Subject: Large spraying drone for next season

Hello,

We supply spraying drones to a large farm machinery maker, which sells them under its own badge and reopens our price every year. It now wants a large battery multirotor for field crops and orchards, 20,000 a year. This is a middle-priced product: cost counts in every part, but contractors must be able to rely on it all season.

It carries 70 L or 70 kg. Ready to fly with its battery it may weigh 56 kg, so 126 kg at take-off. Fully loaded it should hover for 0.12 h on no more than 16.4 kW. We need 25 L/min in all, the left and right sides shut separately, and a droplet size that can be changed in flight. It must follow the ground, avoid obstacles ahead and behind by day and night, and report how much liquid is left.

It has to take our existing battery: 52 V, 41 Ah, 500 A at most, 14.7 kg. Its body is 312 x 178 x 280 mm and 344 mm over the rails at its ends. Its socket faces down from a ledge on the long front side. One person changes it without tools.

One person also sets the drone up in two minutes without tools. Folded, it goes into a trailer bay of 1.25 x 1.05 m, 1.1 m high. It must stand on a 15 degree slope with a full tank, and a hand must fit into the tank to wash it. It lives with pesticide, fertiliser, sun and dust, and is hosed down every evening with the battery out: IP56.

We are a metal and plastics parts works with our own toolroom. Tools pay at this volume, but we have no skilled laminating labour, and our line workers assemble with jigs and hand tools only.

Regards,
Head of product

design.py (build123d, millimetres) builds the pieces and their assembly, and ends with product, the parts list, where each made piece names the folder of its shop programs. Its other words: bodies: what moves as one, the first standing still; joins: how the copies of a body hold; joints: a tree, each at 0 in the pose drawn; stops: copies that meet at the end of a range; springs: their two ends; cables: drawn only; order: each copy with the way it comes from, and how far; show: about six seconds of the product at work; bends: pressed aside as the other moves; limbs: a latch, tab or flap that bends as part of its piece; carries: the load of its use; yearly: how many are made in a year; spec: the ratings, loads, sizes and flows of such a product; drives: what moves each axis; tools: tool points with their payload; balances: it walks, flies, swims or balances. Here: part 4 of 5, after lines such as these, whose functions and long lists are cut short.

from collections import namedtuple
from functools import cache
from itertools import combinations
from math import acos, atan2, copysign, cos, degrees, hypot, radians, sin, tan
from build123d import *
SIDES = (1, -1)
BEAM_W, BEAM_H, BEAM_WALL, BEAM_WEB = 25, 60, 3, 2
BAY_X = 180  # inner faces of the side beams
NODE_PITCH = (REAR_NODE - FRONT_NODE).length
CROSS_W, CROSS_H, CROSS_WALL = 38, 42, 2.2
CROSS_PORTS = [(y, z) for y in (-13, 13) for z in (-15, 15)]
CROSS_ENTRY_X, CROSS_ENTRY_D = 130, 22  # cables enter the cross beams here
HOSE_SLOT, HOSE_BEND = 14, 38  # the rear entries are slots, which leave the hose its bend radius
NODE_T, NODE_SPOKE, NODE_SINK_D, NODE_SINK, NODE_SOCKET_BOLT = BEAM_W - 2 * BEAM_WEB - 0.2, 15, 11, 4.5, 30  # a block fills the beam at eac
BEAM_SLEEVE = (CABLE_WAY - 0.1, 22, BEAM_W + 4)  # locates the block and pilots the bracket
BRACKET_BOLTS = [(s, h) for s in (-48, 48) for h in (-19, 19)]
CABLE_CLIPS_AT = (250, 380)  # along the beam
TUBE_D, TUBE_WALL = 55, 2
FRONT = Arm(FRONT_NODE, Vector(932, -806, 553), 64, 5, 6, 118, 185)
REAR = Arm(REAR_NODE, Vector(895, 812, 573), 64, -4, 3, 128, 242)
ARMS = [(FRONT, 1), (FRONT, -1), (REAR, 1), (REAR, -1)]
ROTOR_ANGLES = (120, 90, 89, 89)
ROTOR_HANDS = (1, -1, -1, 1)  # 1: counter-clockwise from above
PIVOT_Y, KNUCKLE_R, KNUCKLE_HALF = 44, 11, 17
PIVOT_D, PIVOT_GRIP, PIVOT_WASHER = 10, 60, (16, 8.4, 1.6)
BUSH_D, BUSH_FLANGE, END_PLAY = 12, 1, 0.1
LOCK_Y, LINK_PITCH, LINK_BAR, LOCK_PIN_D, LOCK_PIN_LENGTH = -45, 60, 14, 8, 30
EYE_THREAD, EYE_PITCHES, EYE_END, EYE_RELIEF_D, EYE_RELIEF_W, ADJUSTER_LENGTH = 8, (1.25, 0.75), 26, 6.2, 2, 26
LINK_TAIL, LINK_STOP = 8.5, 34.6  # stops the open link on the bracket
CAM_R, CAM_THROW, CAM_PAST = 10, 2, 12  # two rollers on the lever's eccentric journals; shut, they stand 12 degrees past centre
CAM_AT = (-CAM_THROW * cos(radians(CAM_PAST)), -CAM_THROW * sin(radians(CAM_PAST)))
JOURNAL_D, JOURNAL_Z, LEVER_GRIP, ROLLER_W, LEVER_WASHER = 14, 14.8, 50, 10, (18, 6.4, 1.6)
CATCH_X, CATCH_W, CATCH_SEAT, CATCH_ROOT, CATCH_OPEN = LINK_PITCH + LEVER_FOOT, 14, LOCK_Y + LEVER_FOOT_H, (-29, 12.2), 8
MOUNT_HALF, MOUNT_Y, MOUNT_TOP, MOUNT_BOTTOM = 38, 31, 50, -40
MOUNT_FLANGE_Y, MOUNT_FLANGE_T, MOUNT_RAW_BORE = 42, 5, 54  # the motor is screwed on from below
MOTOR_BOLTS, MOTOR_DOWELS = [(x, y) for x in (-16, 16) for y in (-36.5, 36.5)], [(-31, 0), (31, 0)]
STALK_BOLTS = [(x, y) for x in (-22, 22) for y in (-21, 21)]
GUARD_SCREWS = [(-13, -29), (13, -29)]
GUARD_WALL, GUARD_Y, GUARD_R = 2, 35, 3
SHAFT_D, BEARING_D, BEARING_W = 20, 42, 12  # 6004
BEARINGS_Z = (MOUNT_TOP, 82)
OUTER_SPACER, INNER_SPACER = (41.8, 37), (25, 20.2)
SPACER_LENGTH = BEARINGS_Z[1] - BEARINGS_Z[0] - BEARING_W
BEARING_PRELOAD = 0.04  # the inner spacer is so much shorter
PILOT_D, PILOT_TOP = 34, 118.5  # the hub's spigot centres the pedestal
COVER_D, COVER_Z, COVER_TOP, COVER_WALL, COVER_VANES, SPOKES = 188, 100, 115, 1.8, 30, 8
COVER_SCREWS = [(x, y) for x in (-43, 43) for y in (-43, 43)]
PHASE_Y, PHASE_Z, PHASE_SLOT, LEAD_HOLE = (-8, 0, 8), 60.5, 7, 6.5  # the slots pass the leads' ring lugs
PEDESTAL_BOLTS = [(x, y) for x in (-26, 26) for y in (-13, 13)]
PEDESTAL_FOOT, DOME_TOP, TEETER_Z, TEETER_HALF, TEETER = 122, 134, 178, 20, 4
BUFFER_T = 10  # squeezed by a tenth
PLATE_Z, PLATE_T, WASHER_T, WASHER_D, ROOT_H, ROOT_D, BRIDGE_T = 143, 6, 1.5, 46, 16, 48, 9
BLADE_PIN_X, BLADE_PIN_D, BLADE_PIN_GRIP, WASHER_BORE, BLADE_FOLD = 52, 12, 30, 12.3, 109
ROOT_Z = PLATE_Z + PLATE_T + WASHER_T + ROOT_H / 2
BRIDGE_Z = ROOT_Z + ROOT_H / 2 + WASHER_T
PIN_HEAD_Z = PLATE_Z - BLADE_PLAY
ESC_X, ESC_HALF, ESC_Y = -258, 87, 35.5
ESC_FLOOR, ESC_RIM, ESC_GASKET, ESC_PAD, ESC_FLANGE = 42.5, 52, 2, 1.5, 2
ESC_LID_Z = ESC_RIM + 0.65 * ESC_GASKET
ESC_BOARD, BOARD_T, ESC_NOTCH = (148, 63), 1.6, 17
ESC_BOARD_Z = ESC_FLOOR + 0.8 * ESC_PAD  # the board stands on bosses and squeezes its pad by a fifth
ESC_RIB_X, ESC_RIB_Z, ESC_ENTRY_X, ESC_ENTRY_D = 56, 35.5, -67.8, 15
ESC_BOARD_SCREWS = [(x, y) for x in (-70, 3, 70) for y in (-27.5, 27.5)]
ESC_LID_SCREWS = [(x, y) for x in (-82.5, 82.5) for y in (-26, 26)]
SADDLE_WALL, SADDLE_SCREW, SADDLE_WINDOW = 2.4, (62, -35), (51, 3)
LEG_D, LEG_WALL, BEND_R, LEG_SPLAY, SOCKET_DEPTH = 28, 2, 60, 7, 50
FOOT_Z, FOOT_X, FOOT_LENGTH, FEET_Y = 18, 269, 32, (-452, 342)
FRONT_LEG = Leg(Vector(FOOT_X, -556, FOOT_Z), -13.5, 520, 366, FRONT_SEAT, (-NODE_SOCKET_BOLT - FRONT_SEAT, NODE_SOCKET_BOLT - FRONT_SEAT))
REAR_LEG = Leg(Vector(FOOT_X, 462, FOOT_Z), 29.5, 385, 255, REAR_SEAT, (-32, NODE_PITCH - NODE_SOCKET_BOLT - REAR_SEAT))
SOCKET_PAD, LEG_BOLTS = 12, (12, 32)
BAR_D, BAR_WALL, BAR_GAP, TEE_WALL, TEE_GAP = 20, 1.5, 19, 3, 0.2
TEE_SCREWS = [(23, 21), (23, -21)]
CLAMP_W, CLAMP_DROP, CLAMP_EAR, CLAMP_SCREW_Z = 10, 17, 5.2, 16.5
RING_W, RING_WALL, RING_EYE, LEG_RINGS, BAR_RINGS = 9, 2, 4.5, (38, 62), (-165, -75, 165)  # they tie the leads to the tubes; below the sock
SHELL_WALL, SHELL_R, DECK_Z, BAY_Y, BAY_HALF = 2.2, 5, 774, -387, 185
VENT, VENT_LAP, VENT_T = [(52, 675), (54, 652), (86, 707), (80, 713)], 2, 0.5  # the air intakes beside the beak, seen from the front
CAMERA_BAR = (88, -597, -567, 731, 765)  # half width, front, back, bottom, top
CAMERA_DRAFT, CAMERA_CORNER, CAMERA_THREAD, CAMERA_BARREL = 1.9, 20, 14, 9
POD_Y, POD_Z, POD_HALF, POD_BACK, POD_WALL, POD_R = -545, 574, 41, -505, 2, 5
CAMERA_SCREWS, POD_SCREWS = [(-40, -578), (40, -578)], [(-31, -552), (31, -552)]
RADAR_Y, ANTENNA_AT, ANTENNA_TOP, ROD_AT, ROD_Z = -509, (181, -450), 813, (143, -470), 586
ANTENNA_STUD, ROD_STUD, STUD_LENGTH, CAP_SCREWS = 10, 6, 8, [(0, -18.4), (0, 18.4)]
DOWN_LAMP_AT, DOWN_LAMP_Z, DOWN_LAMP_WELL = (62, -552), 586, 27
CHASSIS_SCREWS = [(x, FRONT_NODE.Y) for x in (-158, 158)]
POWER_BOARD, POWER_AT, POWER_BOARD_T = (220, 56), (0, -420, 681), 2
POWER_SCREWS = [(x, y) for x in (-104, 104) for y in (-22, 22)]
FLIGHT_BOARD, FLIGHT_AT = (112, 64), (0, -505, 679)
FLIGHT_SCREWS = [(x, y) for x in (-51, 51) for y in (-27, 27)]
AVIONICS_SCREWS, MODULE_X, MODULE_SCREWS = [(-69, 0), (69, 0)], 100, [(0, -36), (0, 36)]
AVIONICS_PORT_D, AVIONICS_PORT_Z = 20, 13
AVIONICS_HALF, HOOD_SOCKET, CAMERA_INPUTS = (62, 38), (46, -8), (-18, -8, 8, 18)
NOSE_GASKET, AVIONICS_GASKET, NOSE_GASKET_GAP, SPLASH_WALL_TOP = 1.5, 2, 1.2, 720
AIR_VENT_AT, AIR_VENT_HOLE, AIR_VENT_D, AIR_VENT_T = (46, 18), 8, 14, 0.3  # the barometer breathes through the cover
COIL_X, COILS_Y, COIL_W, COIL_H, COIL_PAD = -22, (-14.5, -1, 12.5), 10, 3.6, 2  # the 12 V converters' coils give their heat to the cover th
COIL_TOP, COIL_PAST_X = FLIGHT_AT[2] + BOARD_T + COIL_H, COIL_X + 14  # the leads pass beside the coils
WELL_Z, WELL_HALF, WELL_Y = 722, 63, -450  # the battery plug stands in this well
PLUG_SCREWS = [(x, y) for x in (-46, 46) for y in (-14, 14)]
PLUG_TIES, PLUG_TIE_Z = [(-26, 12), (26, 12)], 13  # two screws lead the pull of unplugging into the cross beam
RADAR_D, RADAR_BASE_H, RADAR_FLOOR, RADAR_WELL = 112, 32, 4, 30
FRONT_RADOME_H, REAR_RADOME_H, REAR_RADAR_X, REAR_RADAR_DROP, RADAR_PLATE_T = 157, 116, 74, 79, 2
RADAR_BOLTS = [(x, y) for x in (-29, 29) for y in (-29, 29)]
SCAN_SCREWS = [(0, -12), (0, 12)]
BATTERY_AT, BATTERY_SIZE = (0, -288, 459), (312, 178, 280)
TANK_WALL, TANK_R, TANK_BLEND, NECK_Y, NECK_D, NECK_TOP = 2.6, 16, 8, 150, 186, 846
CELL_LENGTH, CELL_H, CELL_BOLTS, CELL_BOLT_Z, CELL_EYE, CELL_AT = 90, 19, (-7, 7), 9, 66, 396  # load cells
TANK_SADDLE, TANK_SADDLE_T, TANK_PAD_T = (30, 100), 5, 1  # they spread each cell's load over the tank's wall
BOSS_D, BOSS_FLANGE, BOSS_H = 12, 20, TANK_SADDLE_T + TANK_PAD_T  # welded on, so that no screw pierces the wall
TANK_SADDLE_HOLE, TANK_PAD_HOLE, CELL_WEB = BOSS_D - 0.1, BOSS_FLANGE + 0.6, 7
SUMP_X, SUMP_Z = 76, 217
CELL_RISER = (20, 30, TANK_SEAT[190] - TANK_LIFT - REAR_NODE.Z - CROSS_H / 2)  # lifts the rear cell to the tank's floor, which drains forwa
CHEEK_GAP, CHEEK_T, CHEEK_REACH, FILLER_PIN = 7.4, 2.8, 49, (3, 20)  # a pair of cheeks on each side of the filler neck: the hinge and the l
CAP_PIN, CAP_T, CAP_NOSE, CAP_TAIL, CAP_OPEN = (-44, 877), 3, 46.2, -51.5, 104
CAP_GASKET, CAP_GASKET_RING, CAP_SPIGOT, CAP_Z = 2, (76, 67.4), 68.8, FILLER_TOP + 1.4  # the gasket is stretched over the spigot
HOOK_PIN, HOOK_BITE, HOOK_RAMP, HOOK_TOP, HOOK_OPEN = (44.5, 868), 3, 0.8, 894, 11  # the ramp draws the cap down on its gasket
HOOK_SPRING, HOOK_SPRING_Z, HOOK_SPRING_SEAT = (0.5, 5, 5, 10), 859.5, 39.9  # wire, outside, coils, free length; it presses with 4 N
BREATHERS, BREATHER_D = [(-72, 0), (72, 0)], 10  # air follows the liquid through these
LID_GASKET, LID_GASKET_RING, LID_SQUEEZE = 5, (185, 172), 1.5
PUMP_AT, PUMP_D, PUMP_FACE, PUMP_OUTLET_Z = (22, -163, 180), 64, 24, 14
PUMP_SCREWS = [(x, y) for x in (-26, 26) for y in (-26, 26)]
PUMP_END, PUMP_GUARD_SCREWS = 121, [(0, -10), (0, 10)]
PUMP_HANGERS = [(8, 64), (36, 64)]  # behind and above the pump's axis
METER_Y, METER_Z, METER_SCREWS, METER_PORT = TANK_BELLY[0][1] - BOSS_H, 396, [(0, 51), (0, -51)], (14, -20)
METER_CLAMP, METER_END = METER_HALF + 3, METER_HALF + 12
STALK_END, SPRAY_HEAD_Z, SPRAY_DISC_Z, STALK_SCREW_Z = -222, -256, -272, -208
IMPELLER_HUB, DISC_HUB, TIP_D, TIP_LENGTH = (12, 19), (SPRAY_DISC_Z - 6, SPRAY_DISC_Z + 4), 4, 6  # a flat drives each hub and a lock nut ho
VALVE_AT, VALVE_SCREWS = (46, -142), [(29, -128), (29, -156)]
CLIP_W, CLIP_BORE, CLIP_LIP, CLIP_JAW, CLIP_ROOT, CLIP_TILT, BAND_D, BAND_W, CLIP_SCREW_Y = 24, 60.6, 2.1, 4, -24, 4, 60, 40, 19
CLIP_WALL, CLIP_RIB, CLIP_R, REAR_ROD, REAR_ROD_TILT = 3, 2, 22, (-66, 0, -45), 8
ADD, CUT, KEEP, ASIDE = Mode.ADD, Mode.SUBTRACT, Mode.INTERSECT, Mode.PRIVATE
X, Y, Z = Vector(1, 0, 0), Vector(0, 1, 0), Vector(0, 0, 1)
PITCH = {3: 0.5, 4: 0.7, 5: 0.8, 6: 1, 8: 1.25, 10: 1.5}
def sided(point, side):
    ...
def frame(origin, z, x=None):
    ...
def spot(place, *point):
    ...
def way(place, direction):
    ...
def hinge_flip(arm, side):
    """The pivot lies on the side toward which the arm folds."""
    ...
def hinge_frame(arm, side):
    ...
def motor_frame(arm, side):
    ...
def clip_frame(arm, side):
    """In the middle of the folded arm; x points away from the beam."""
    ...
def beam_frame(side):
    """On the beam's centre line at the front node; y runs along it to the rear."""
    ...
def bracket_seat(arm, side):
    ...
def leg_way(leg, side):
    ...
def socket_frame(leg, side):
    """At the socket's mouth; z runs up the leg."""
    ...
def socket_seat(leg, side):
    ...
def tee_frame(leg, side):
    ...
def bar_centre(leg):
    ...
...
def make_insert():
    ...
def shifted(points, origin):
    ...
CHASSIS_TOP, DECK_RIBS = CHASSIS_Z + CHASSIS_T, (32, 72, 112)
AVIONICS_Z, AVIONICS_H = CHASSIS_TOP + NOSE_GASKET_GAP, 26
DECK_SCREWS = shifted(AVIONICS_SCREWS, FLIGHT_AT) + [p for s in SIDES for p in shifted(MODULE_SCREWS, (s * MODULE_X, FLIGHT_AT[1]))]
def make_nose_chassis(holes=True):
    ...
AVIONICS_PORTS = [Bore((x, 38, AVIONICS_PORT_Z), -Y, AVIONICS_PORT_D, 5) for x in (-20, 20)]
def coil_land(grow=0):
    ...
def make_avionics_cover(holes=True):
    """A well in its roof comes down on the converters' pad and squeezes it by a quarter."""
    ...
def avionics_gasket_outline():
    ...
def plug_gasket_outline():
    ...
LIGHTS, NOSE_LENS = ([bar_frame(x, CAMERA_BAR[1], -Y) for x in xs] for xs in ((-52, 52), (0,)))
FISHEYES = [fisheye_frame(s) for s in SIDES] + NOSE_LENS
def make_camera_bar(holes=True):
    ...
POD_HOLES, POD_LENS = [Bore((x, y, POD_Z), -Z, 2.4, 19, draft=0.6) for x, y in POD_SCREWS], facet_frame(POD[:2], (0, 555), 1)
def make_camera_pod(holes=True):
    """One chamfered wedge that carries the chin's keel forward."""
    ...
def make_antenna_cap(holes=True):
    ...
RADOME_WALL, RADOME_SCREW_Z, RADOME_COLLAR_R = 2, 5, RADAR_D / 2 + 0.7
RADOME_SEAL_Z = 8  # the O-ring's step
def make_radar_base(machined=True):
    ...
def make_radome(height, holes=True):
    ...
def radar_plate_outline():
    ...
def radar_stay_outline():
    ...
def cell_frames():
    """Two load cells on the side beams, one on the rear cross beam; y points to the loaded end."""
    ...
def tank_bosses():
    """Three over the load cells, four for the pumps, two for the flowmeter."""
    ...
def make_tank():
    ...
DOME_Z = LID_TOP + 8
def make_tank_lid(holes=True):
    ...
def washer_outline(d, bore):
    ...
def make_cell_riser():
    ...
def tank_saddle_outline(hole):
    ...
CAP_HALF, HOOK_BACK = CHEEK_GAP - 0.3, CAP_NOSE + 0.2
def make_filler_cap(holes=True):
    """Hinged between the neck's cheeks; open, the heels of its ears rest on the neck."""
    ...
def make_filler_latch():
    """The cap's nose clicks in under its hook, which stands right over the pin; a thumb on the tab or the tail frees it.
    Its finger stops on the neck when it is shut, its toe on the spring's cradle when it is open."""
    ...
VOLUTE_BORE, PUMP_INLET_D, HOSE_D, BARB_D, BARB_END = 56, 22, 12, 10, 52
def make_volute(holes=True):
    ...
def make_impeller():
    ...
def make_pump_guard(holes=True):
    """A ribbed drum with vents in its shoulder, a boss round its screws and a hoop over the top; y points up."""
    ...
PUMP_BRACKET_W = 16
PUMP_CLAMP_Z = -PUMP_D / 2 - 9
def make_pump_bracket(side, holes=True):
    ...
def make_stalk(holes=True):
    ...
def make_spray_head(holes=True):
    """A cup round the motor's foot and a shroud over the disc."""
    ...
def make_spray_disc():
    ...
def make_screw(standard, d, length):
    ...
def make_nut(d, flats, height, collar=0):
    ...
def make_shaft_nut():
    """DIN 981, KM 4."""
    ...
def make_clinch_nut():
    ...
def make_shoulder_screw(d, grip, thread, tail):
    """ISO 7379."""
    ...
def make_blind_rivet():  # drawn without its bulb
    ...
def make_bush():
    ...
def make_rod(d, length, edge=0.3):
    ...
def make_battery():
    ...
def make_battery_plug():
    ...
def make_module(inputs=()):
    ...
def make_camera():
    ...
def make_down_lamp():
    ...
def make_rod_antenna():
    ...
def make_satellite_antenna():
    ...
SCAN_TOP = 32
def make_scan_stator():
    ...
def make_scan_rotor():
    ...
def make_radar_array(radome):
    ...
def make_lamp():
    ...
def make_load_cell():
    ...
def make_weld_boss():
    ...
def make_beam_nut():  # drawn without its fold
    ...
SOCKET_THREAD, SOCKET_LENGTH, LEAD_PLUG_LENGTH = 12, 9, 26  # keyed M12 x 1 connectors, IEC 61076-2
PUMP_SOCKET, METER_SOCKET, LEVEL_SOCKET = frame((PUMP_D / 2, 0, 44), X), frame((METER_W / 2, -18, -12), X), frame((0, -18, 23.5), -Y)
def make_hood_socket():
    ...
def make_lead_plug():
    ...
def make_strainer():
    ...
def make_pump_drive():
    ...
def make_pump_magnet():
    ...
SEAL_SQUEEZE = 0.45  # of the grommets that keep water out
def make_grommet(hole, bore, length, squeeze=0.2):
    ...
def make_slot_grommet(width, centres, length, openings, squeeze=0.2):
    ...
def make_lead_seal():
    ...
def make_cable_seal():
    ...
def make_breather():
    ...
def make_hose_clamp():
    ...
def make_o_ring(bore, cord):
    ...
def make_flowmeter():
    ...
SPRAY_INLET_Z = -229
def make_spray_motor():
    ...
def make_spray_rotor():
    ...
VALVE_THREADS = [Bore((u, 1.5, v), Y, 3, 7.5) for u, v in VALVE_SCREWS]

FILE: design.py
def make_valve():
    x, z = VALVE_AT
    with BuildPart() as part:
        pad(slab(24, x, z - 20, z + 20, 4), 1.5, 9, axis="Y")
        pad(disc(22, (x, 0)), z - 16, z + 16)
        pad(disc(20, (x, z)), 0, -28, axis="Y")
        pad(disc(BARB_D, (x, 0)), z - 30, z + 34)
        pad(disc(6, (x, 0)), z - 30, z + 34, mode=CUT)
        core(VALVE_THREADS)
    return part.part


CABLE_CLIP_EYE = (-22, -17)


def make_lead_ring(tube):
    eye = (tube / 2 + RING_EYE, 0)
    with BuildPart() as part:
        pad(disc(tube + 2 * RING_WALL) + disc(2 * RING_EYE, eye), -RING_W / 2, RING_W / 2)
        pad(disc(tube - 0.6) + disc(5.2, eye), -RING_W / 2, RING_W / 2, mode=CUT)
    return part.part


def make_cable_clip():
    with BuildPart() as part:
        pad(disc(32, CABLE_CLIP_EYE), -6, 6, axis="Y")
        pad(slab(CABLE_CLIP_EYE[0], 7, -2.5, 0), -6, 6, axis="Y")
        pad(disc(29, CABLE_CLIP_EYE), -6, 6, axis="Y", mode=CUT)
        core(down([(0, 0)], 0, 5.5, 3))
    return part.part


# ---------------------------------------------------------------- where the copies go

FLIP = Rot(180, 0, 0)
HERE = Location()
HINGES = [hinge_frame(*a) for a in ARMS]
PIVOTS = [h * Pos(0, PIVOT_Y, 0) * hinge_flip(*a) for h, a in zip(HINGES, ARMS)]
LEVER_PINS = [h * Pos(LINK_PITCH, LOCK_Y, 0) * hinge_flip(*a) for h, a in zip(HINGES, ARMS)]
CATCHES = [h * Pos(CATCH_X, 0, 0) * Rot(0, 0 if way(h, Z).Z > 0 else 180, 0) for h in HINGES]
MOTORS = [motor_frame(*a) for a in ARMS]
ROTORS = [m * Rot(0, 0, angle) for m, angle in zip(MOTORS, ROTOR_ANGLES)]
ROOTS = [r * Rot(0, 0, turn) * Pos(BLADE_PIN_X, 0, ROOT_Z) for r in ROTORS for turn in (0, 180)]
ESCS = [m * Pos(ESC_X, 0, 0) for m in MOTORS]
SPRAYERS = MOTORS[2:]
BEAMS = [beam_frame(s) for s in SIDES]
CROSSES = [Pos(sided(arm.node, 0)) for arm in (FRONT, REAR)]
LEGS = [(leg, s) for leg in (FRONT_LEG, REAR_LEG) for s in SIDES]
SOCKETS, TEES = [socket_frame(*leg) for leg in LEGS], [tee_frame(*leg) for leg in LEGS]
CLIPS = [clip_frame(*a) for a in ARMS]
GUIDES = [Pos(s * BAY_X, BATTERY_AT[1], 0) * Rot(0, 0, 90 - 90 * s) for s in SIDES]
LAMP = Pos(bar_centre(FRONT_LEG) - Z * CLAMP_DROP)
LEG_TIES = [frame(spot(socket, 0, 0, -LEG_RINGS[leg is REAR_LEG]), leg_way(leg, s), X * -s) for socket, (leg, s) in zip(SOCKETS, LEGS)]
BAR_TIES = [frame(bar_centre(FRONT_LEG) + X * x, X, Y) for x in BAR_RINGS]
RADARS = [Pos(0, RADAR_Y, DECK_Z), frame(bar_centre(REAR_LEG) + (REAR_RADAR_X, 0, -REAR_RADAR_DROP), -X, -Y)]
REAR_RADAR_END = RADAR_BASE_H + REAR_RADOME_H
CLAMPS = [*[Pos(bar_centre(FRONT_LEG)) * Pos(s * (12 + CLAMP_W / 2), 0, 0) for s in SIDES],
          *[Pos(bar_centre(REAR_LEG)) * Pos(x + s * (RADAR_PLATE_T + CLAMP_W / 2), 0, 0) for s, x in zip(SIDES, (REAR_RADAR_X, REAR_RADAR_X - REAR_RADAR_END))]]
SCANS = [r * Pos(0, 0, 3 - RADAR_WELL) for r in RADARS]
PUMPS = [frame(sided(PUMP_AT, s), X * s, -Y) for s in SIDES]
PUMP_BRACKETS = [Pos(s * (SUMP_X + BOSS_H), *PUMP_AT[1:]) for s in SIDES]
CELLS = cell_frames()
TANK_SADDLES = [c * Pos(0, CELL_EYE, CELL_H) * Rot(0, 0, turn) for c, turn in zip(CELLS, (0, 0, 90))]
METER, LID = Pos(0, METER_Y, METER_Z), Pos(0, NECK_Y, 0)
AVIONICS = Pos(*FLIGHT_AT[:2], AVIONICS_Z)
LEAD_PLUGS = [AVIONICS * Pos(*HOOD_SOCKET, AVIONICS_H + 2), METER * METER_SOCKET, Pos(sided(PUMP_AT, 0)) * LEVEL_SOCKET]
PUMP_PLUGS = [pump * PUMP_SOCKET for pump in PUMPS]


def on(frames, *places):
    return [f * p for f in frames for p in places]


def heads(points, z, facing=Z):
    return [frame((x, y, z), facing) for x, y in points]


def high(*heights):
    return [Pos(0, 0, z) for z in heights]


AT = {
    "Left side beam": BEAMS[:1], "Right side beam": BEAMS[1:], "Front cross beam": CROSSES[:1], "Rear cross beam": CROSSES[1:],
    "Cross beam screw": [c * frame((s * (BAY_X + (BEAM_W + NODE_T) / 2 - NODE_SINK), y, z), X * s) for s in SIDES for c in CROSSES for y, z in CROSS_PORTS],
    "Beam nut": [b * frame(hole.at, -hole.along) for b, s in zip(BEAMS, SIDES) for hole in beam_nut_holes(s)],
    "Node block": on(BEAMS, HERE, Pos(0, NODE_PITCH, 0)),
    "Hose grommet": on(CROSSES[1:], *[frame((s * (CROSS_ENTRY_X + HOSE_SLOT / 2), -CROSS_W / 2, 0), -Y) for s in SIDES]),
    "Beam grommet": on(CROSSES[:1], *[frame((s * CROSS_ENTRY_X, -CROSS_W / 2, 0), -Y) for s in SIDES]), "Beam sleeve": on([bracket_seat(*a) for a in ARMS], *high(-BEAM_W)),
    "Front left bracket": HINGES[:1], "Front right bracket": HINGES[1:2], "Rear left bracket": HINGES[2:3], "Rear right bracket": HINGES[3:],
    "Bracket screw": on([bracket_seat(*a) for a in ARMS], *heads(BRACKET_BOLTS, -BEAM_W, -Z)),
    "Front arm clip": CLIPS[:2], "Rear arm clip": CLIPS[2:],
    "Arm clip screw": [c * frame(Vector(h.at) + X * 3.2, X) for c, (arm, _) in zip(CLIPS, ARMS) for h in clip_holes(arm)[:2]],
    "Latching guide": GUIDES[:1], "Battery guide": GUIDES[1:], "Guide screw": on(GUIDES, *[frame(h.at, -X) for h in GUIDE_HOLES]),
    "Cable clip": [b * Pos(0, y, -BEAM_H / 2) * Rot(0, 0, 90 + 90 * s) for b, s in zip(BEAMS, SIDES) for y in CABLE_CLIPS_AT],
    "Cable clip screw": on(BEAMS, *heads([(0, y) for y in CABLE_CLIPS_AT], -BEAM_H / 2 - 2.5, -Z)),
    # landing gear
    "Left hoop": [HERE], "Right hoop": [HERE],
    "Foot": [frame((s * FOOT_X, y - FOOT_LENGTH / 2, FOOT_Z), Y) for s in SIDES for y in FEET_Y],
    "Front left socket": SOCKETS[:1], "Front right socket": SOCKETS[1:2], "Rear left socket": SOCKETS[2:3], "Rear right socket": SOCKETS[3:],
    "Socket screw": [socket_seat(leg, s) * Pos(0, y, BEAM_WALL) for leg, s in LEGS for y in leg.bolts],
    "Leg bolt": on(SOCKETS, *[frame((socket_radius(z + 4), 0, z), X) for z in LEG_BOLTS]),
    "Leg nut": on(SOCKETS, *[frame((-socket_radius(z + 4), 0, z), -X) for z in LEG_BOLTS]),
    "Tee cap": TEES, "Tee body": TEES, "Tee screw": on(TEES, *[frame((x, 4, z), Y) for x, z in TEE_SCREWS]),
    "Front crossbar": [frame(bar_centre(FRONT_LEG), X) * Pos(0, 0, -bar_length(FRONT_LEG) / 2)],
    "Rear crossbar": [frame(bar_centre(REAR_LEG), X) * Pos(0, 0, -bar_length(REAR_LEG) / 2)],
    "Leg ring": LEG_TIES, "Bar ring": BAR_TIES, "Bar clamp": CLAMPS, "Bar clamp screw": on(CLAMPS, frame((0, -CLAMP_EAR, CLAMP_SCREW_Z), -Y)),
    "Bar clamp nut": on(CLAMPS, frame((0, CLAMP_EAR, CLAMP_SCREW_Z), Y)),
    "Lamp": [LAMP], "Lamp screw": on(CLAMPS[:1], frame((CLAMP_W / 2, 0, -CLAMP_DROP), X)), "Lamp nut": on(CLAMPS[1:2], frame((-CLAMP_W / 2, 0, -CLAMP_DROP), -X)),
    "Hanger bolt": [c * frame((s * CLAMP_W / 2, 0, -CLAMP_DROP), X * s) for c, s in zip(CLAMPS[2:], SIDES)],
    "Hanger nut": [c * frame((-s * (CLAMP_W / 2 + RADAR_PLATE_T), 0, -CLAMP_DROP), X * -s) for c, s in zip(CLAMPS[2:], SIDES)],
    # hinges and arms
    "Root sleeve": HINGES, "Pivot bush": on(HINGES, *[frame((0, PIVOT_Y, s * KNUCKLE_HALF), Z * s) for s in SIDES]),
    "Pivot bolt": on(PIVOTS, *high(PIVOT_GRIP / 2)),
    "Pivot washer": on(PIVOTS, FLIP * Pos(0, 0, PIVOT_GRIP / 2)), "Pivot nut": on(PIVOTS, FLIP * Pos(0, 0, PIVOT_GRIP / 2 + PIVOT_WASHER[2])),
    "Link eye": on(HINGES, Pos(0, LOCK_Y, 0)), "Link cover": on(HINGES, Pos(0, LOCK_Y, 0)), "Lever eye": on(HINGES, Pos(LINK_PITCH, LOCK_Y, 0) * Rot(0, 0, 180)),
    "Link adjuster": on(HINGES, Pos((LINK_PITCH - ADJUSTER_LENGTH) / 2, LOCK_Y, 0)), "Lock lever": on(HINGES, Pos(LINK_PITCH, LOCK_Y, 0)),
    "Link pin": on(HINGES, Pos(0, LOCK_Y, -LOCK_PIN_LENGTH / 2)), "Link nut": on(HINGES, frame(((LINK_PITCH - ADJUSTER_LENGTH) / 2, LOCK_Y, 0), -X)),
    "Lever pin": on(LEVER_PINS, *high(LEVER_GRIP / 2)), "Lever washer": on(LEVER_PINS, FLIP * Pos(0, 0, LEVER_GRIP / 2)),
    "Lever nut": on(LEVER_PINS, FLIP * Pos(0, 0, LEVER_GRIP / 2 + LEVER_WASHER[2])),
    "Lock roller": on(HINGES, *[Pos(LINK_PITCH, LOCK_Y, 0) * frame((*CAM_AT, s * (JOURNAL_Z + END_PLAY)), Z * s) for s in SIDES]), "Lever catch": CATCHES,
    "Lock sensor": on(CATCHES, frame((0, CATCH_SEAT + 0.4, 0), Y)), "Lock magnet": on(CATCHES, frame((0, CATCH_SEAT - 0.2, 0), -Y)),
    "Sleeve rivet": on(HINGES, *[frame(hole.at, -hole.along) for hole in SLEEVE_RIVETS]),
    "Front left arm tube": MOTORS[:1], "Front right arm tube": MOTORS[1:2], "Rear left arm tube": MOTORS[2:3], "Rear right arm tube": MOTORS[3:], "Tube guard": MOTORS,
    "Arm band": [h * frame((arm.band - BAND_W / 2, 0, 0), X) for h, (arm, _) in zip(HINGES, ARMS)],
    "Motor mount": MOTORS, "Left mount guard": MOTORS, "Right mount guard": MOTORS,
    "Guard screw": on(MOTORS, *[frame((x, s * GUARD_Y, z), Y * s) for s in SIDES for x, z in GUARD_SCREWS]),
    "Mount bolt": on(MOTORS, frame((0, GUARD_Y, 0), Y)), "Mount nut": on(MOTORS, frame((0, -GUARD_Y, 0), -Y)),
    # motors and rotors
    "Motor base": MOTORS, "Motor screw": on(MOTORS, *heads(MOTOR_BOLTS, MOUNT_TOP - MOUNT_FLANGE_T, -Z)), "Stator core": MOTORS, "Stator winding": MOTORS,
    "Motor grommet": on(MOTORS, BASE_LEADS), "Motor dowel": on(MOTORS, *heads(MOTOR_DOWELS, MOUNT_TOP - 4)),
    "Bearing outer ring": on(MOTORS, *high(*BEARINGS_Z)), "Bearing inner ring": on(MOTORS, *high(*BEARINGS_Z)),
    "Outer spacer": on(MOTORS, *high(BEARINGS_Z[0] + BEARING_W)), "Inner spacer": on(MOTORS, *high(BEARINGS_Z[0] + BEARING_W)),
    "Motor shaft": ROTORS, "Shaft nut": on(ROTORS, *high(PILOT_TOP)), "Rotor top": ROTORS, "Magnet ring": ROTORS,
    "Motor cover": ROTORS, "Cover screw": on(ROTORS, *heads(COVER_SCREWS, COVER_TOP)),
    "Pedestal": ROTORS, "Pedestal screw": on(ROTORS, *heads(PEDESTAL_BOLTS, PEDESTAL_FOOT)), "Teeter buffer": on(ROTORS, *high(DOME_TOP)),
    "Teeter bolt": on(ROTORS, frame((0, PIVOT_GRIP / 2, TEETER_Z), Y)), "Teeter washer": on(ROTORS, frame((0, -PIVOT_GRIP / 2, TEETER_Z), -Y)),
    "Teeter nut": on(ROTORS, frame((0, -PIVOT_GRIP / 2 - PIVOT_WASHER[2], TEETER_Z), -Y)),
    "Teeter bush": on(ROTORS, *[frame((0, s * TEETER_HALF, TEETER_Z), Y * s) for s in SIDES]),
    "Blade bridge": ROTORS, "Clamp plate": on(ROTORS, *high(PLATE_Z)),
    "Blade washer": on(ROOTS, *high(-ROOT_H / 2 - WASHER_T, ROOT_H / 2)),
    "Blade pin": on(ROOTS, Pos(0, 0, PIN_HEAD_Z - ROOT_Z) * FLIP), "Blade nut": on(ROOTS, *high(BRIDGE_Z + BRIDGE_T - ROOT_Z)),
    **{f"{turn} {shot}": [p for k, p in enumerate(ROOTS) if ROTOR_HANDS[k // 2] == hand] for turn, hand in zip(("CCW", "CW"), SIDES) for shot in ("blade", "blade spar")},
    # speed controllers
    "Controller saddle": on(ESCS, HERE, Rot(0, 0, 180)), "Controller case": ESCS, "Controller lid": ESCS,
    "Saddle screw": on(on(ESCS, HERE, Rot(0, 0, 180)), frame((SADDLE_SCREW[0], 3, SADDLE_SCREW[1]), Y)),
    "Case screw": on(ESCS, *[frame((x * ESC_RIB_X, s * SADDLE_Y, ESC_RIB_Z), Y * s) for s in SIDES for x in SIDES]),
    "Thermal pad": on(ESCS, *high(ESC_FLOOR)), "Controller board": on(ESCS, *high(ESC_BOARD_Z)), "Controller gasket": on(ESCS, *high(ESC_RIM)),
    "Controller grommet": on(ESCS, frame((ESC_ENTRY_X, 0, ESC_FLOOR - 2.5), -Z)), "Lead grommet": on(ESCS, ESC_LEADS),
    "Controller board screw": on(ESCS, *heads(ESC_BOARD_SCREWS, ESC_BOARD_Z + BOARD_T)),
    "Controller lid screw": on(ESCS, *heads(ESC_LID_SCREWS, ESC_LID_Z + ESC_FLANGE)),
    # nose
    "Top shell": [HERE], "Lower shell": [HERE], "Nose chassis": [HERE], "Cheek insert": on([cheek_frame(s) for s in SIDES], *high(-SHELL_WALL)),
    "Cheek screw": [cheek_frame(s) for s in SIDES], "Lower shell screw": heads(TOWERS, TOWER_TOP - SHELL_WALL, -Z), "Chassis screw": heads(CHASSIS_SCREWS, CHASSIS_TOP),
    "Power board": [Pos(POWER_AT)], "Battery plug": [Pos(POWER_AT)], "Plug screw": heads(shifted(PLUG_SCREWS, POWER_AT), WELL_Z),
    "Plug tie screw": on([Pos(POWER_AT)], *heads(PLUG_TIES, PLUG_TIE_Z)), "Flight board": [Pos(FLIGHT_AT)], "Avionics cover": [AVIONICS],
    "Avionics vent": [AVIONICS * Pos(*AIR_VENT_AT, AVIONICS_H)], "Converter pad": [Pos(*FLIGHT_AT[:2], COIL_TOP)],
    "Avionics gasket": [Pos(*FLIGHT_AT[:2], CHASSIS_TOP)], "Plug gasket": [Pos(*POWER_AT[:2], WELL_Z - SHELL_WALL - NOSE_GASKET_GAP)], "Hood socket": LEAD_PLUGS[:1], "Lead plug": LEAD_PLUGS, "Pump plug": PUMP_PLUGS,
    "Board screw": on([Pos(POWER_AT)], *heads(POWER_SCREWS, POWER_BOARD_T)) + on([Pos(FLIGHT_AT)], *heads(FLIGHT_SCREWS, BOARD_T)),
    "Radio module": [Pos(MODULE_X, FLIGHT_AT[1], CHASSIS_TOP)], "Spray driver": [Pos(-MODULE_X, FLIGHT_AT[1], CHASSIS_TOP)],
    "Avionics grommet": on([AVIONICS], *[frame(Vector(port.at) - Y * 0.3, Y) for port in AVIONICS_PORTS]),
    "Module screw": heads(DECK_SCREWS[:2], AVIONICS_Z + 2.5) + heads(DECK_SCREWS[2:], CHASSIS_TOP + 2.5),
    "Camera bar": [HERE], "Fisheye camera": FISHEYES, "Status light": on(LIGHTS, *high(-4.5)), "Camera bar screw": heads(CAMERA_SCREWS, CAMERA_BAR[3] - SHELL_WALL, -Z),
    "Camera pod": [HERE], "Pilot camera": [POD_LENS], "Pod screw": heads(POD_SCREWS, POD_Z + SHELL_WALL),
    "Down lamp": heads(both(DOWN_LAMP_AT), DOWN_LAMP_Z),
    "Satellite antenna": heads(both(ANTENNA_AT), DECK_Z), "Antenna cap": heads(both(ANTENNA_AT), DECK_Z),
    "Antenna nut": heads(both(ANTENNA_AT), DECK_Z - SHELL_WALL, -Z), "Antenna cap screw": heads([p for at in both(ANTENNA_AT) for p in shifted(CAP_SCREWS, at)], DECK_Z - SHELL_WALL, -Z),
    "Rod antenna": heads(both(ROD_AT), ROD_Z, -Z) + on(CLIPS[2:], ROD_SEAT * FLIP),
    "Rod nut": heads(both(ROD_AT), ROD_Z + SHELL_WALL) + on(CLIPS[2:], ROD_SEAT * Pos(0, 0, CLIP_WALL - 0.1)),
    "Camera ring": on(FISHEYES, FLIP * Pos(0, 0, SHELL_WALL)) + on([POD_LENS], FLIP * Pos(0, 0, POD_WALL)),
    "Vent membrane": [vent_frame(s) * Pos(0, 0, -SHELL_WALL - VENT_T / 2) * Rot(0, 90 - 90 * s, 0) * Pos(0, 0, -VENT_T / 2) for s in SIDES],
    "Battery": [Pos(BATTERY_AT)],

    # radars
    "Radome O ring": on(RADARS, *high(RADAR_BASE_H + RADOME_SEAL_Z + 1)), "Radar grommet": on(RADARS, frame((0, 0, -RADAR_WELL), -Z)),
    "Radar base": RADARS, "Scan motor stator": SCANS, "Scan motor rotor": SCANS,
    "Scan motor screw": on(RADARS, *heads(SCAN_SCREWS, -RADAR_WELL, -Z)), "Array screw": on(SCANS, *heads(SCAN_SCREWS, SCAN_TOP + 2.5)),
    "Front radar array": on(SCANS[:1], *high(SCAN_TOP)), "Rear radar array": on(SCANS[1:], *high(SCAN_TOP)),
    "Front radome": on(RADARS[:1], *high(RADAR_BASE_H)), "Rear radome": on(RADARS[1:], *high(RADAR_BASE_H)),
    "Radome screw": on(RADARS, *[frame((s * RADOME_COLLAR_R, 0, RADAR_BASE_H + RADOME_SCREW_Z), X * s) for s in SIDES]),
    "Radar screw": on(RADARS[:1], *heads(RADAR_BOLTS, -SHELL_WALL, -Z)) + on(RADARS[1:], *heads(RADAR_BOLTS, -RADAR_PLATE_T, -Z)),
    "Radar plate": on(RADARS[1:], *high(-RADAR_PLATE_T)), "Radar stay": on(RADARS[1:], *high(REAR_RADAR_END)), "Stay screw": on(RADARS[1:], *high(REAR_RADAR_END + RADAR_PLATE_T)),
    # tank and spray system
    "Tank": [HERE], "Tank lid": [LID], "Lid gasket": on([LID], *high(NECK_TOP - LID_SQUEEZE)), "Tank boss": tank_bosses(),
    "Filler cap": [LID], "Filler latch": [LID], "Cap gasket": on([LID], *high(CAP_Z - CAP_GASKET)), "Latch spring": [LID * frame((HOOK_SPRING_SEAT, 0, HOOK_SPRING_Z), X)],
    "Filler pin": on([LID], *[frame((x, -FILLER_PIN[1] / 2, z), Y) for x, z in (CAP_PIN, HOOK_PIN)]),
    "Load cell": CELLS, "Cell riser": on(CELLS[2:], *high(-CELL_RISER[2])),
    **{name: on(cells, *heads([(0, y) for y in CELL_BOLTS], CELL_BOLT_Z)) for name, cells in (("Load cell screw", CELLS[:2]), ("Riser screw", CELLS[2:]))},
    "Tank screw": on(CELLS, *heads([(0, CELL_EYE)], CELL_H - CELL_WEB, -Z)),
    "Tank saddle": TANK_SADDLES, "Tank pad": on(TANK_SADDLES, *high(TANK_SADDLE_T)), "Breather": on([LID], *heads(BREATHERS, DOME_Z)),
    "Impeller nut": on(PUMPS, frame((0, 0, IMPELLER_HUB[0]), -Z)), "Disc nut": on(SPRAYERS, frame((0, 0, DISC_HUB[0]), -Z)),
    "Hose clamp": [clamp for pump, sprayer, (x, y) in zip(PUMPS, SPRAYERS, both(METER_PORT)) for clamp in (
        pump * frame((40, 0, PUMP_OUTLET_Z), X), *[METER * frame((x, y, METER_CLAMP * s), Z * s, -Y) for s in SIDES],
        *[sprayer * frame((VALVE_AT[0], 0, VALVE_AT[1] + 22 * s), Z * s) for s in SIDES], sprayer * frame((VALVE_AT[0], 0, SPRAY_INLET_Z + 11), Z))],
    "Strainer": [Pos(sided(PUMP_AT, 0))], "Volute": PUMPS, "Impeller": PUMPS, "Pump motor": PUMPS, "Pump magnet": PUMPS, "Pump O ring": on(PUMPS, *high(21.9)),
    "Pump screw": on(PUMPS, *heads(PUMP_SCREWS, PUMP_FACE + 2.5)), "Left pump bracket": PUMP_BRACKETS[:1], "Right pump bracket": PUMP_BRACKETS[1:],
    "Pump bracket screw": [b * frame((3 * s, y, z), X * s) for b, s in zip(PUMP_BRACKETS, SIDES) for y, z in PUMP_HANGERS],
    "Pump clamp screw": [b * frame((s * PUMP_BRACKET_W / 2, -4.75, PUMP_CLAMP_Z), -Y) for b, s in zip(PUMP_BRACKETS, SIDES)],
    "Pump clamp nut": [b * frame((s * PUMP_BRACKET_W / 2, 4.75, PUMP_CLAMP_Z), Y) for b, s in zip(PUMP_BRACKETS, SIDES)],
    "Pump guard": [pump * Rot(0, 0, 90 + 90 * s) for pump, s in zip(PUMPS, SIDES)], "Pump guard screw": on(PUMPS, *heads(PUMP_GUARD_SCREWS, PUMP_END + GUARD_WALL)), "Outlet seal": [frame((0, PUMP_AT[1], SUMP_Z), -Z)],
    "Flowmeter": [METER], "Flowmeter screw": on([METER], *[frame((x, -3, z), -Y) for x, z in METER_SCREWS]),
    "Atomizer stalk": SPRAYERS, "Stalk screw": on(SPRAYERS, *heads(STALK_BOLTS, MOUNT_BOTTOM - 3.4, -Z)),
    "Atomizer motor": SPRAYERS, "Atomizer rotor": SPRAYERS, "Spray shroud": SPRAYERS, "Spray disc": SPRAYERS, "Valve": SPRAYERS,
    "Atomizer screw": on(SPRAYERS, *[frame((0, s * 23.72, STALK_SCREW_Z), Y * s) for s in SIDES]),
    "Shroud screw": on(SPRAYERS, *heads(SCAN_SCREWS, SPRAY_HEAD_Z - 2.5, -Z)), "Valve screw": on(SPRAYERS, *[frame((x, -1.5, z), -Y) for x, z in VALVE_SCREWS]),
}

SCREWS = {
    "Cross beam screw": ("ISO4762", 6, 35), "Bracket screw": ("ISO4762", 6, 35), "Arm clip screw": ("ISO7380", 5, 16), "Guide screw": ("ISO7380", 5, 16),
    "Cable clip screw": ("ISO7380", 5, 16), "Socket screw": ("ISO4762", 6, 16), "Leg bolt": ("ISO7380", 5, 45), "Tee screw": ("TAPPING", 4.2, 13),
    "Bar clamp screw": ("ISO7380", 3, 16), "Lamp screw": ("ISO4762", 4, 50), "Hanger bolt": ("ISO7380", 4, 16), "Guard screw": ("ISO7380", 3, 8),
    "Mount bolt": ("ISO4762", 5, 80), "Motor screw": ("ISO4762", 6, 16), "Cover screw": ("ISO7380", 3, 8), "Pedestal screw": ("ISO4762", 6, 16),
    "Saddle screw": ("TAPPING", 2.9, 13), "Case screw": ("ISO7380", 3, 8), "Controller board screw": ("ISO7380", 3, 8), "Controller lid screw": ("ISO7380", 3, 8),
    "Cheek screw": ("ISO7380", 3, 6), "Lower shell screw": ("ISO7380", 4, 8), "Chassis screw": ("ISO7380", 5, 10), "Plug screw": ("ISO7380", 4, 10),
    "Board screw": ("TAPPING", 2.9, 9.5), "Module screw": ("TAPPING", 2.9, 9.5), "Camera bar screw": ("TAPPING", 2.9, 9.5), "Pod screw": ("TAPPING", 2.9, 9.5),
    "Scan motor screw": ("ISO7380", 3, 8), "Array screw": ("ISO7380", 3, 8), "Radome screw": ("ISO7380", 3, 8), "Radar screw": ("ISO7380", 4, 8),
    "Stay screw": ("TAPPING", 2.9, 9.5), "Load cell screw": ("ISO4762", 5, 20), "Tank screw": ("ISO4762", 5, 12), "Pump screw": ("TAPPING", 2.9, 9.5),
    "Pump bracket screw": ("ISO7380", 5, 8), "Pump clamp screw": ("ISO7380", 4, 16), "Pump guard screw": ("ISO7380", 4, 8), "Flowmeter screw": ("ISO7380", 5, 8), "Stalk screw": ("ISO4762", 4, 8),
    "Atomizer screw": ("ISO7380", 3, 8), "Shroud screw": ("ISO7380", 3, 8), "Valve screw": ("ISO7380", 3, 8), "Plug tie screw": ("ISO4762", 3, 30),
    "Antenna cap screw": ("TAPPING", 2.2, 6.5), "Riser screw": ("ISO4762", 5, 50),
}


def copies(name, piece=None):
    piece = piece or make_screw(*SCREWS[name])
    return [place * piece for place in AT[name]]


if __name__ == "__main__":
    assembly = Compound(children=[
        *copies("Left side beam", make_side_beam(1)),  # Left side beam
        *copies("Right side beam", make_side_beam(-1)),  # Right side beam
        *copies("Front cross beam", make_cross_beam(FRONT)),  # Front cross beam
        *copies("Rear cross beam", make_cross_beam(REAR)),  # Rear cross beam
        *copies("Cross beam screw"),  # Cross beam screw
        *copies("Beam nut", make_beam_nut()),  # Beam nut
        *copies("Beam grommet", make_grommet(CROSS_ENTRY_D, 19.6, 8)),  # Beam grommet
        *copies("Hose grommet", make_slot_grommet(CROSS_ENTRY_D, HOSE_SLOT, 4, stadium((-HOSE_SLOT / 2, 0), (HOSE_SLOT / 2, 0), 19.6))),  # Hose grommet
        *copies("Node block", make_node_block()),  # Node block
        *copies("Beam sleeve", make_spacer(*BEAM_SLEEVE)),  # Beam sleeve
        *copies("Front left bracket", make_hinge_bracket(FRONT, 1)),  # Front left bracket
        *copies("Front right bracket", make_hinge_bracket(FRONT, -1)),  # Front right bracket
        *copies("Rear left bracket", make_hinge_bracket(REAR, 1)),  # Rear left bracket
        *copies("Rear right bracket", make_hinge_bracket(REAR, -1)),  # Rear right bracket
        *copies("Bracket screw"),  # Bracket screw
        *copies("Front arm clip", make_arm_clip(FRONT)),  # Front arm clip
        *copies("Rear arm clip", make_arm_clip(REAR)),  # Rear arm clip
        *copies("Arm clip screw"),  # Arm clip screw
        *copies("Battery guide", make_battery_guide(False)),  # Battery guide
        *copies("Latching guide", make_battery_guide(True)),  # Latching guide
        *copies("Guide screw"),  # Guide screw
        *copies("Cable clip", make_cable_clip()),  # Cable clip
        *copies("Cable clip screw"),  # Cable clip screw
        *copies("Left hoop", make_hoop(1)),  # Left hoop
        *copies("Right hoop", make_hoop(-1)),  # Right hoop
        *copies("Foot", make_tube(2 * FOOT_Z, LEG_D, FOOT_LENGTH)),  # Foot
        *copies("Front left socket", make_leg_socket(FRONT_LEG, 1)),  # Front left socket
        *copies("Front right socket", make_leg_socket(FRONT_LEG, -1)),  # Front right socket
        *copies("Rear left socket", make_leg_socket(REAR_LEG, 1)),  # Rear left socket
        *copies("Rear right socket", make_leg_socket(REAR_LEG, -1)),  # Rear right socket
        *copies("Socket screw"),  # Socket screw
        *copies("Leg bolt"),  # Leg bolt
        *copies("Leg nut", make_nut(5, 8, 4.7, 1.5)),  # Leg nut
        *copies("Tee cap", make_tee_half(1)),  # Tee cap
        *copies("Tee body", make_tee_half(-1)),  # Tee body
        *copies("Tee screw"),  # Tee screw
        *copies("Front crossbar", make_crossbar(FRONT_LEG)),  # Front crossbar
        *copies("Rear crossbar", make_crossbar(REAR_LEG)),  # Rear crossbar
        *copies("Leg ring", make_lead_ring(LEG_D)),  # Leg ring
        *copies("Bar ring", make_lead_ring(BAR_D)),  # Bar ring
        *copies("Bar clamp", make_bar_clamp()),  # Bar clamp
        *copies("Bar clamp screw"),  # Bar clamp screw
        *copies("Bar clamp nut", make_nut(3, 5.5, 2.4, 1.6)),  # Bar clamp nut
        *copies("Lamp", make_lamp()),  # Lamp
        *copies("Lamp screw"),  # Lamp screw
        *copies("Lamp nut", make_nut(4, 7, 3.2, 1.8)),  # Lamp nut
        *copies("Hanger bolt"),  # Hanger bolt
        *copies("Hanger nut", make_clinch_nut()),  # Hanger nut
        *copies("Root sleeve", make_root_sleeve()),  # Root sleeve
        *copies("Pivot bush", make_bush()),  # Pivot bush
        *copies("Pivot bolt", make_shoulder_screw(PIVOT_D, PIVOT_GRIP, 8, 13)),  # Pivot bolt
        *copies("Pivot washer", make_tube(*PIVOT_WASHER)),  # Pivot washer
        *copies("Pivot nut", make_nut(8, 13, 6.8, 2.4)),  # Pivot nut
        *copies("Link eye", make_link_eye()),  # Link eye
        *copies("Lever eye", make_link_eye()),  # Lever eye
        *copies("Link adjuster", make_link_adjuster()),  # Link adjuster
        *copies("Link cover", make_link_cover()),  # Link cover
        *copies("Lock lever", make_lock_lever()),  # Lock lever
        *copies("Link pin", make_rod(LOCK_PIN_D, LOCK_PIN_LENGTH, 0.8)),  # Link pin
        *copies("Lever pin", make_shoulder_screw(LOCK_PIN_D, LEVER_GRIP, 6, 11)),  # Lever pin
        *copies("Lever washer", make_tube(*LEVER_WASHER)),  # Lever washer
        *copies("Lever nut", make_nut(6, 10, 5.2, 1.8)),  # Lever nut
        *copies("Link nut", make_nut(EYE_THREAD, 13, 4)),  # Link nut
        *copies("Lock roller", make_tube(2 * CAM_R, JOURNAL_D, ROLLER_W)),  # Lock roller
        *copies("Lever catch", make_lever_catch()),  # Lever catch
        *copies("Sleeve rivet", make_blind_rivet()),  # Sleeve rivet
        *copies("Lock sensor", make_rod(6, 11.5)),  # Lock sensor
        *copies("Lock magnet", make_rod(6, 3)),  # Lock magnet
        *copies("Front left arm tube", make_arm_tube(FRONT, 1)),  # Front left arm tube
        *copies("Front right arm tube", make_arm_tube(FRONT, -1)),  # Front right arm tube
        *copies("Rear left arm tube", make_arm_tube(REAR, 1)),  # Rear left arm tube
        *copies("Rear right arm tube", make_arm_tube(REAR, -1)),  # Rear right arm tube
        *copies("Tube guard", make_tube_guard()),  # Tube guard
        *copies("Arm band", make_tube(BAND_D, TUBE_D, BAND_W)),  # Arm band
        *copies("Motor mount", make_motor_mount()),  # Motor mount
        *copies("Left mount guard", make_mount_guard(1)),  # Left mount guard
        *copies("Right mount guard", make_mount_guard(-1)),  # Right mount guard
        *copies("Guard screw"),  # Guard screw
        *copies("Mount bolt"),  # Mount bolt
        *copies("Mount nut", make_nut(5, 8, 4.7, 1.5)),  # Mount nut
        *copies("Motor base", make_motor_base()),  # Motor base
        *copies("Motor screw"),  # Motor screw
        *copies("Stator core", make_stator()),  # Stator core
        *copies("Stator winding", make_winding()),  # Stator winding
        *copies("Motor grommet", make_lead_seal()),  # Motor grommet
        *copies("Motor dowel", make_rod(4, 8)),  # Motor dowel
        *copies("Bearing outer ring", make_tube(BEARING_D, 27.1, BEARING_W)),  # Bearing outer ring
        *copies("Bearing inner ring", make_tube(27, SHAFT_D, BEARING_W)),  # Bearing inner ring
        *copies("Outer spacer", make_spacer(*OUTER_SPACER, SPACER_LENGTH)),  # Outer spacer
        *copies("Inner spacer", make_spacer(*INNER_SPACER, SPACER_LENGTH - BEARING_PRELOAD)),  # Inner spacer
        *copies("Motor shaft", make_motor_shaft()),  # Motor shaft
        *copies("Shaft nut", make_shaft_nut()),  # Shaft nut
        *copies("Rotor top", make_rotor_top()),  # Rotor top
        *copies("Magnet ring", make_magnet_ring()),  # Magnet ring
        *copies("Motor cover", make_motor_cover()),  # Motor cover
        *copies("Cover screw"),  # Cover screw
        *copies("Pedestal", make_pedestal()),  # Pedestal
        *copies("Pedestal screw"),  # Pedestal screw
        *copies("Teeter buffer", make_flat(buffer_outline(), BUFFER_T)),  # Teeter buffer
        *copies("Teeter bolt", make_shoulder_screw(PIVOT_D, PIVOT_GRIP, 8, 13)),  # Teeter bolt
        *copies("Teeter washer", make_tube(*PIVOT_WASHER)),  # Teeter washer
        *copies("Teeter nut", make_nut(8, 13, 6.8, 2.4)),  # Teeter nut
        *copies("Teeter bush", make_bush()),  # Teeter bush
        *copies("Blade bridge", make_blade_bridge()),  # Blade bridge
        *copies("Clamp plate", make_flat(clamp_plate_outline(), PLATE_T)),  # Clamp plate
        *copies("Blade washer", make_flat(washer_outline(WASHER_D, WASHER_BORE), WASHER_T)),  # Blade washer
        *copies("Blade pin", make_shoulder_screw(BLADE_PIN_D, BLADE_PIN_GRIP, 10, 16)),  # Blade pin
        *copies("Blade nut", make_nut(10, 16, 8.4, 3)),  # Blade nut
        *copies("CCW blade", make_blade(1)),  # CCW blade
        *copies("CW blade", make_blade(-1)),  # CW blade
        *copies("CCW blade spar", make_blade_spar(1)),  # CCW blade spar
        *copies("CW blade spar", make_blade_spar(-1)),  # CW blade spar
        *copies("Controller saddle", make_esc_saddle()),  # Controller saddle
        *copies("Controller case", make_esc_case()),  # Controller case
        *copies("Controller lid", make_esc_lid()),  # Controller lid
        *copies("Saddle screw"),  # Saddle screw
        *copies("Case screw"),  # Case screw
        *copies("Thermal pad", make_flat(thermal_pad_outline(), ESC_PAD)),  # Thermal pad
        *copies("Controller board", make_controller_board()),  # Controller board
        *copies("Controller gasket", make_flat(esc_gasket_outline(), ESC_GASKET)),  # Controller gasket
        *copies("Controller grommet", make_cable_seal()),  # Controller grommet
        *copies("Lead grommet", make_lead_seal()),  # Lead grommet
        *copies("Controller board screw"),  # Controller board screw
        *copies("Controller lid screw"),  # Controller lid screw
        *copies("Top shell", make_top_shell()),  # Top shell
        *copies("Lower shell", make_lower_shell()),  # Lower shell
        *copies("Nose chassis", make_nose_chassis()),  # Nose chassis
        *copies("Cheek insert", make_insert()),  # Cheek insert
        *copies("Cheek screw"),  # Cheek screw
        *copies("Lower shell screw"),  # Lower shell screw
        *copies("Chassis screw"),  # Chassis screw
        *copies("Power board", make_power_board()),  # Power board
        *copies("Battery plug", make_battery_plug()),  # Battery plug
        *copies("Plug screw"),  # Plug screw
        *copies("Plug tie screw"),  # Plug tie screw
        *copies("Flight board", make_flat(board_outline(FLIGHT_BOARD, FLIGHT_SCREWS), BOARD_T)),  # Flight board
        *copies("Avionics cover", make_avionics_cover()),  # Avionics cover
        *copies("Board screw"),  # Board screw
        *copies("Radio module", make_module(CAMERA_INPUTS)),  # Radio module
        *copies("Spray driver", make_module()),  # Spray driver
        *copies("Avionics grommet", make_grommet(AVIONICS_PORT_D, 13, 3, SEAL_SQUEEZE)),  # Avionics grommet
        *copies("Avionics gasket", make_flat(avionics_gasket_outline(), AVIONICS_GASKET)),  # Avionics gasket
        *copies("Avionics vent", make_flat(disc(AIR_VENT_D), AIR_VENT_T)),  # Avionics vent
        *copies("Converter pad", make_flat(coil_land(), COIL_PAD)),  # Converter pad
        *copies("Plug gasket", make_flat(plug_gasket_outline(), NOSE_GASKET)),  # Plug gasket
        *copies("Hood socket", make_hood_socket()),  # Hood socket
        *copies("Lead plug", make_lead_plug()),  # Lead plug
        *copies("Pump plug", make_lead_plug()),  # Pump plug
        *copies("Module screw"),  # Module screw
        *copies("Camera bar", make_camera_bar()),  # Camera bar
        *copies("Fisheye camera", make_camera()),  # Fisheye camera
        *copies("Status light", make_rod(7.9, 6, 1)),  # Status light
        *copies("Camera bar screw"),  # Camera bar screw
        *copies("Camera pod", make_camera_pod()),  # Camera pod
        *copies("Pilot camera", make_camera()),  # Pilot camera
        *copies("Pod screw"),  # Pod screw
        *copies("Down lamp", make_down_lamp()),  # Down lamp
        *copies("Satellite antenna", make_satellite_antenna()),  # Satellite antenna
        *copies("Antenna cap", make_antenna_cap()),  # Antenna cap
        *copies("Antenna nut", make_nut(ANTENNA_STUD, 16, 5)),  # Antenna nut
        *copies("Antenna cap screw"),  # Antenna cap screw
        *copies("Rod nut", make_nut(ROD_STUD, 10, 3)),  # Rod nut
        *copies("Camera ring", make_tube(18, CAMERA_THREAD, 4)),  # Camera ring
        *copies("Vent membrane", make_flat(vent_membrane_outline(), VENT_T)),  # Vent membrane
        *copies("Rod antenna", make_rod_antenna()),  # Rod antenna
        *copies("Battery", make_battery()),  # Battery
        *copies("Radome O ring", make_o_ring(104, 2)),  # Radome O ring
        *copies("Radar grommet", make_grommet(LEAD_HOLE, 5, 3.5)),  # Radar grommet
        *copies("Radar base", make_radar_base()),  # Radar base
        *copies("Scan motor stator", make_scan_stator()),  # Scan motor stator
        *copies("Scan motor rotor", make_scan_rotor()),  # Scan motor rotor
        *copies("Scan motor screw"),  # Scan motor screw
        *copies("Array screw"),  # Array screw
        *copies("Front radar array", make_radar_array(FRONT_RADOME_H)),  # Front radar array
        *copies("Rear radar array", make_radar_array(REAR_RADOME_H)),  # Rear radar array
        *copies("Front radome", make_radome(FRONT_RADOME_H)),  # Front radome
        *copies("Rear radome", make_radome(REAR_RADOME_H)),  # Rear radome
        *copies("Radome screw"),  # Radome screw
        *copies("Radar screw"),  # Radar screw
        *copies("Radar plate", make_flat(radar_plate_outline(), RADAR_PLATE_T)),  # Radar plate
        *copies("Radar stay", make_flat(radar_stay_outline(), RADAR_PLATE_T)),  # Radar stay
        *copies("Stay screw"),  # Stay screw
        *copies("Tank", make_tank()),  # Tank
        *copies("Tank lid", make_tank_lid()),  # Tank lid
        *copies("Filler cap", make_filler_cap()),  # Filler cap
        *copies("Cap gasket", make_flat(washer_outline(*CAP_GASKET_RING), CAP_GASKET)),  # Cap gasket
        *copies("Filler latch", make_filler_latch()),  # Filler latch
        *copies("Filler pin", make_rod(*FILLER_PIN)),  # Filler pin
        *copies("Latch spring", make_tube(HOOK_SPRING[1], HOOK_SPRING[1] - 2 * HOOK_SPRING[0], HOOK_BACK - HOOK_SPRING_SEAT)),  # Latch spring
        *copies("Lid gasket", make_flat(washer_outline(*LID_GASKET_RING), LID_GASKET)),  # Lid gasket
        *copies("Tank boss", make_weld_boss()),  # Tank boss
        *copies("Load cell", make_load_cell()),  # Load cell
        *copies("Load cell screw"),  # Load cell screw
        *copies("Cell riser", make_cell_riser()),  # Cell riser
        *copies("Riser screw"),  # Riser screw
        *copies("Tank screw"),  # Tank screw
        *copies("Tank saddle", make_flat(tank_saddle_outline(TANK_SADDLE_HOLE), TANK_SADDLE_T)),  # Tank saddle
        *copies("Tank pad", make_flat(tank_saddle_outline(TANK_PAD_HOLE), TANK_PAD_T)),  # Tank pad
        *copies("Breather", make_breather()),  # Breather
        *copies("Impeller nut", make_nut(TIP_D, 7, 3.2, 1.8)),  # Impeller nut
        *copies("Disc nut", make_nut(TIP_D, 7, 3.2, 1.8)),  # Disc nut
        *copies("Hose clamp", make_hose_clamp()),  # Hose clamp
        *copies("Strainer", make_strainer()),  # Strainer
        *copies("Volute", make_volute()),  # Volute
        *copies("Impeller", make_impeller()),  # Impeller
        *copies("Pump motor", make_pump_drive()),  # Pump motor
        *copies("Pump magnet", make_pump_magnet()),  # Pump magnet
        *copies("Pump O ring", make_o_ring(52.5, 2)),  # Pump O ring
        *copies("Pump screw"),  # Pump screw
        *copies("Left pump bracket", make_pump_bracket(1)),  # Left pump bracket
        *copies("Right pump bracket", make_pump_bracket(-1)),  # Right pump bracket
        *copies("Pump bracket screw"),  # Pump bracket screw
        *copies("Pump clamp screw"),  # Pump clamp screw
        *copies("Pump clamp nut", make_nut(4, 7, 3.2, 1.8)),  # Pump clamp nut
        *copies("Pump guard", make_pump_guard()),  # Pump guard
        *copies("Pump guard screw"),  # Pump guard screw
        *copies("Outlet seal", make_grommet(25, 19.4, 6)),  # Outlet seal
        *copies("Flowmeter", make_flowmeter()),  # Flowmeter
        *copies("Flowmeter screw"),  # Flowmeter screw
        *copies("Atomizer stalk", make_stalk()),  # Atomizer stalk
        *copies("Stalk screw"),  # Stalk screw
        *copies("Atomizer motor", make_spray_motor()),  # Atomizer motor
        *copies("Atomizer rotor", make_spray_rotor()),  # Atomizer rotor
        *copies("Spray shroud", make_spray_head()),  # Spray shroud
        *copies("Spray disc", make_spray_disc()),  # Spray disc
        *copies("Valve", make_valve()),  # Valve
        *copies("Atomizer screw"),  # Atomizer screw
        *copies("Shroud screw"),  # Shroud screw
        *copies("Valve screw"),  # Valve screw
    ])


ALU = "aluminium 6061-T6"  # forgings are solution-treated and aged before they are machined
PROFILE, DIE_CAST, STEEL = "aluminium 6063-T6", "aluminium A380", "alloy steel 42CrMo4"
NYLON = "PA6-GF30"
SPONGE = "foam"  # closed-cell EPDM
GAP_FILLER = "silicone"  # filled with ceramic, 3 W/mK
BLACK, DARK_GREY, GREY, LIGHT_GREY = "#1c1d1f plastic", "#45474c plastic", "#83868e plastic", "#9a9da5 plastic"
BLACK_ALU, DARK_ALU, CARBON = "#1e1f22 anodised aluminium", "#46484c anodised aluminium", "#2a2c2f plastic"
BLACK_ZINC = "blackened steel"  # zinc, passivated black
STATOR = "outrunner motor wound stator 155 x 22, 36 slots, 65 rpm/V, 52 V 7500 W"
BEARING = "sealed ball bearing 6004-2RS C3, 20 x 42 x 12"
SCAN_MOTOR = "hollow-shaft brushless gimbal motor 12 V 4 W with angle sensor and slip ring"
PUMP_MOTOR = "brushless pump motor 52 V 250 W with magnetic coupling, ceramic spindle and T-coded M12 inlet"
SPRAY_MOTOR = "sealed brushless atomizer motor 52 V 250 W with feed collar"


def made(material, finish, **more):
    return {"material": material, "finish": finish, **more}


def bought(name, finish, grams, material=None, **more):
    return {"bought": name, "finish": finish, "grams": grams, **({"material": material} if material else {}), **more}


def thread(male, d, pitch, start, end):
    return {"male": male, "d": d, "pitch": pitch, "from": start, "to": end}


def female(holes):
    return [thread(False, h.d, h.fine or PITCH[h.d], h.at, Vector(h.at) + h.along * (h.tap or h.depth)) for h in holes]


def link_eye(pitch):
    return made(STEEL, BLACK_ZINC, threads=[thread(True, EYE_THREAD, pitch, (EYE_END, 0, 0), (LINK_TAIL + EYE_RELIEF_W, 0, 0))])


def shaft_tip(z):
    return [thread(True, TIP_D, PITCH[TIP_D], (0, 0, z), (0, 0, z - TIP_LENGTH))]


def socket_thread(place):
    return [thread(True, SOCKET_THREAD, 1, spot(place, 0, 0, SOCKET_LENGTH), place.position)]


def stud(d, pitch, length=STUD_LENGTH):
    return [thread(True, d, pitch, (0, 0, -length), (0, 0, 0))]


def grommet(hole, grams):
    return bought(f"push-in rubber grommet for a {hole} mm hole", "black rubber", grams, "rubber EPDM")


def shoulder_screw(d, grip, size, tail, grams=48):
    return bought(f"shoulder screw {d} x {grip}, M{size}, ISO 7379, 12.9, black zinc flake", "blackened steel", grams, "alloy steel 42CrMo4",
                  threads=[thread(True, size, PITCH[size], (0, 0, -grip), (0, 0, -grip - tail))])


BUSH = bought("flanged composite bush 10 x 12 x 12, flange 18", "tin-plated steel", 4.2, "mild steel strip with sintered bronze and PTFE lining")
DOWEL = bought("hardened dowel pin 8 m6 x 30, stainless, ISO 8734", "stainless steel", 12, "stainless steel 420")
LEAD_SEAL = bought("slit three-hole rubber sealing grommet for a 7 x 23 slot", "black rubber", 0.6, "rubber EPDM")
PLUG_NUT = [thread(False, SOCKET_THREAD, 1, (0, 0, 2), (0, 0, SOCKET_LENGTH))]
WET_NUT = {"bought": "ISO10511 M4", "material": "stainless steel 316", "finish": "stainless steel"}
PIECES = {
    "Left side beam": made(ALU, DARK_ALU),
    "Right side beam": made(ALU, DARK_ALU),
    "Front cross beam": made(PROFILE, DARK_ALU),
    "Rear cross beam": made(PROFILE, DARK_ALU),
    "Front left bracket": made(ALU, BLACK_ALU),
    "Front right bracket": made(ALU, BLACK_ALU),
    "Rear left bracket": made(ALU, BLACK_ALU),
    "Rear right bracket": made(ALU, BLACK_ALU),
    "Front arm clip": made(NYLON, BLACK),
    "Rear arm clip": made(NYLON, BLACK),
    "Battery guide": made(NYLON, BLACK),
    "Latching guide": made(NYLON, BLACK),
    "Leg ring": bought("rubber cable ring for a 28 mm tube, with a slit eye", "black rubber", 3, "rubber EPDM"),
    "Bar ring": bought("rubber cable ring for a 20 mm tube, with a slit eye", "black rubber", 2, "rubber EPDM"),
    "Cable clip": bought("nylon P-clip for a 29 mm bundle", BLACK, 4, "PA6"),
    "Left hoop": made(PROFILE, BLACK_ALU),
    "Right hoop": made(PROFILE, BLACK_ALU),
    "Foot": made("rubber EPDM", "black rubber"),
    "Front left socket": made(ALU, BLACK_ALU),
    "Front right socket": made(ALU, BLACK_ALU),
    "Rear left socket": made(ALU, BLACK_ALU),
    "Rear right socket": made(ALU, BLACK_ALU),
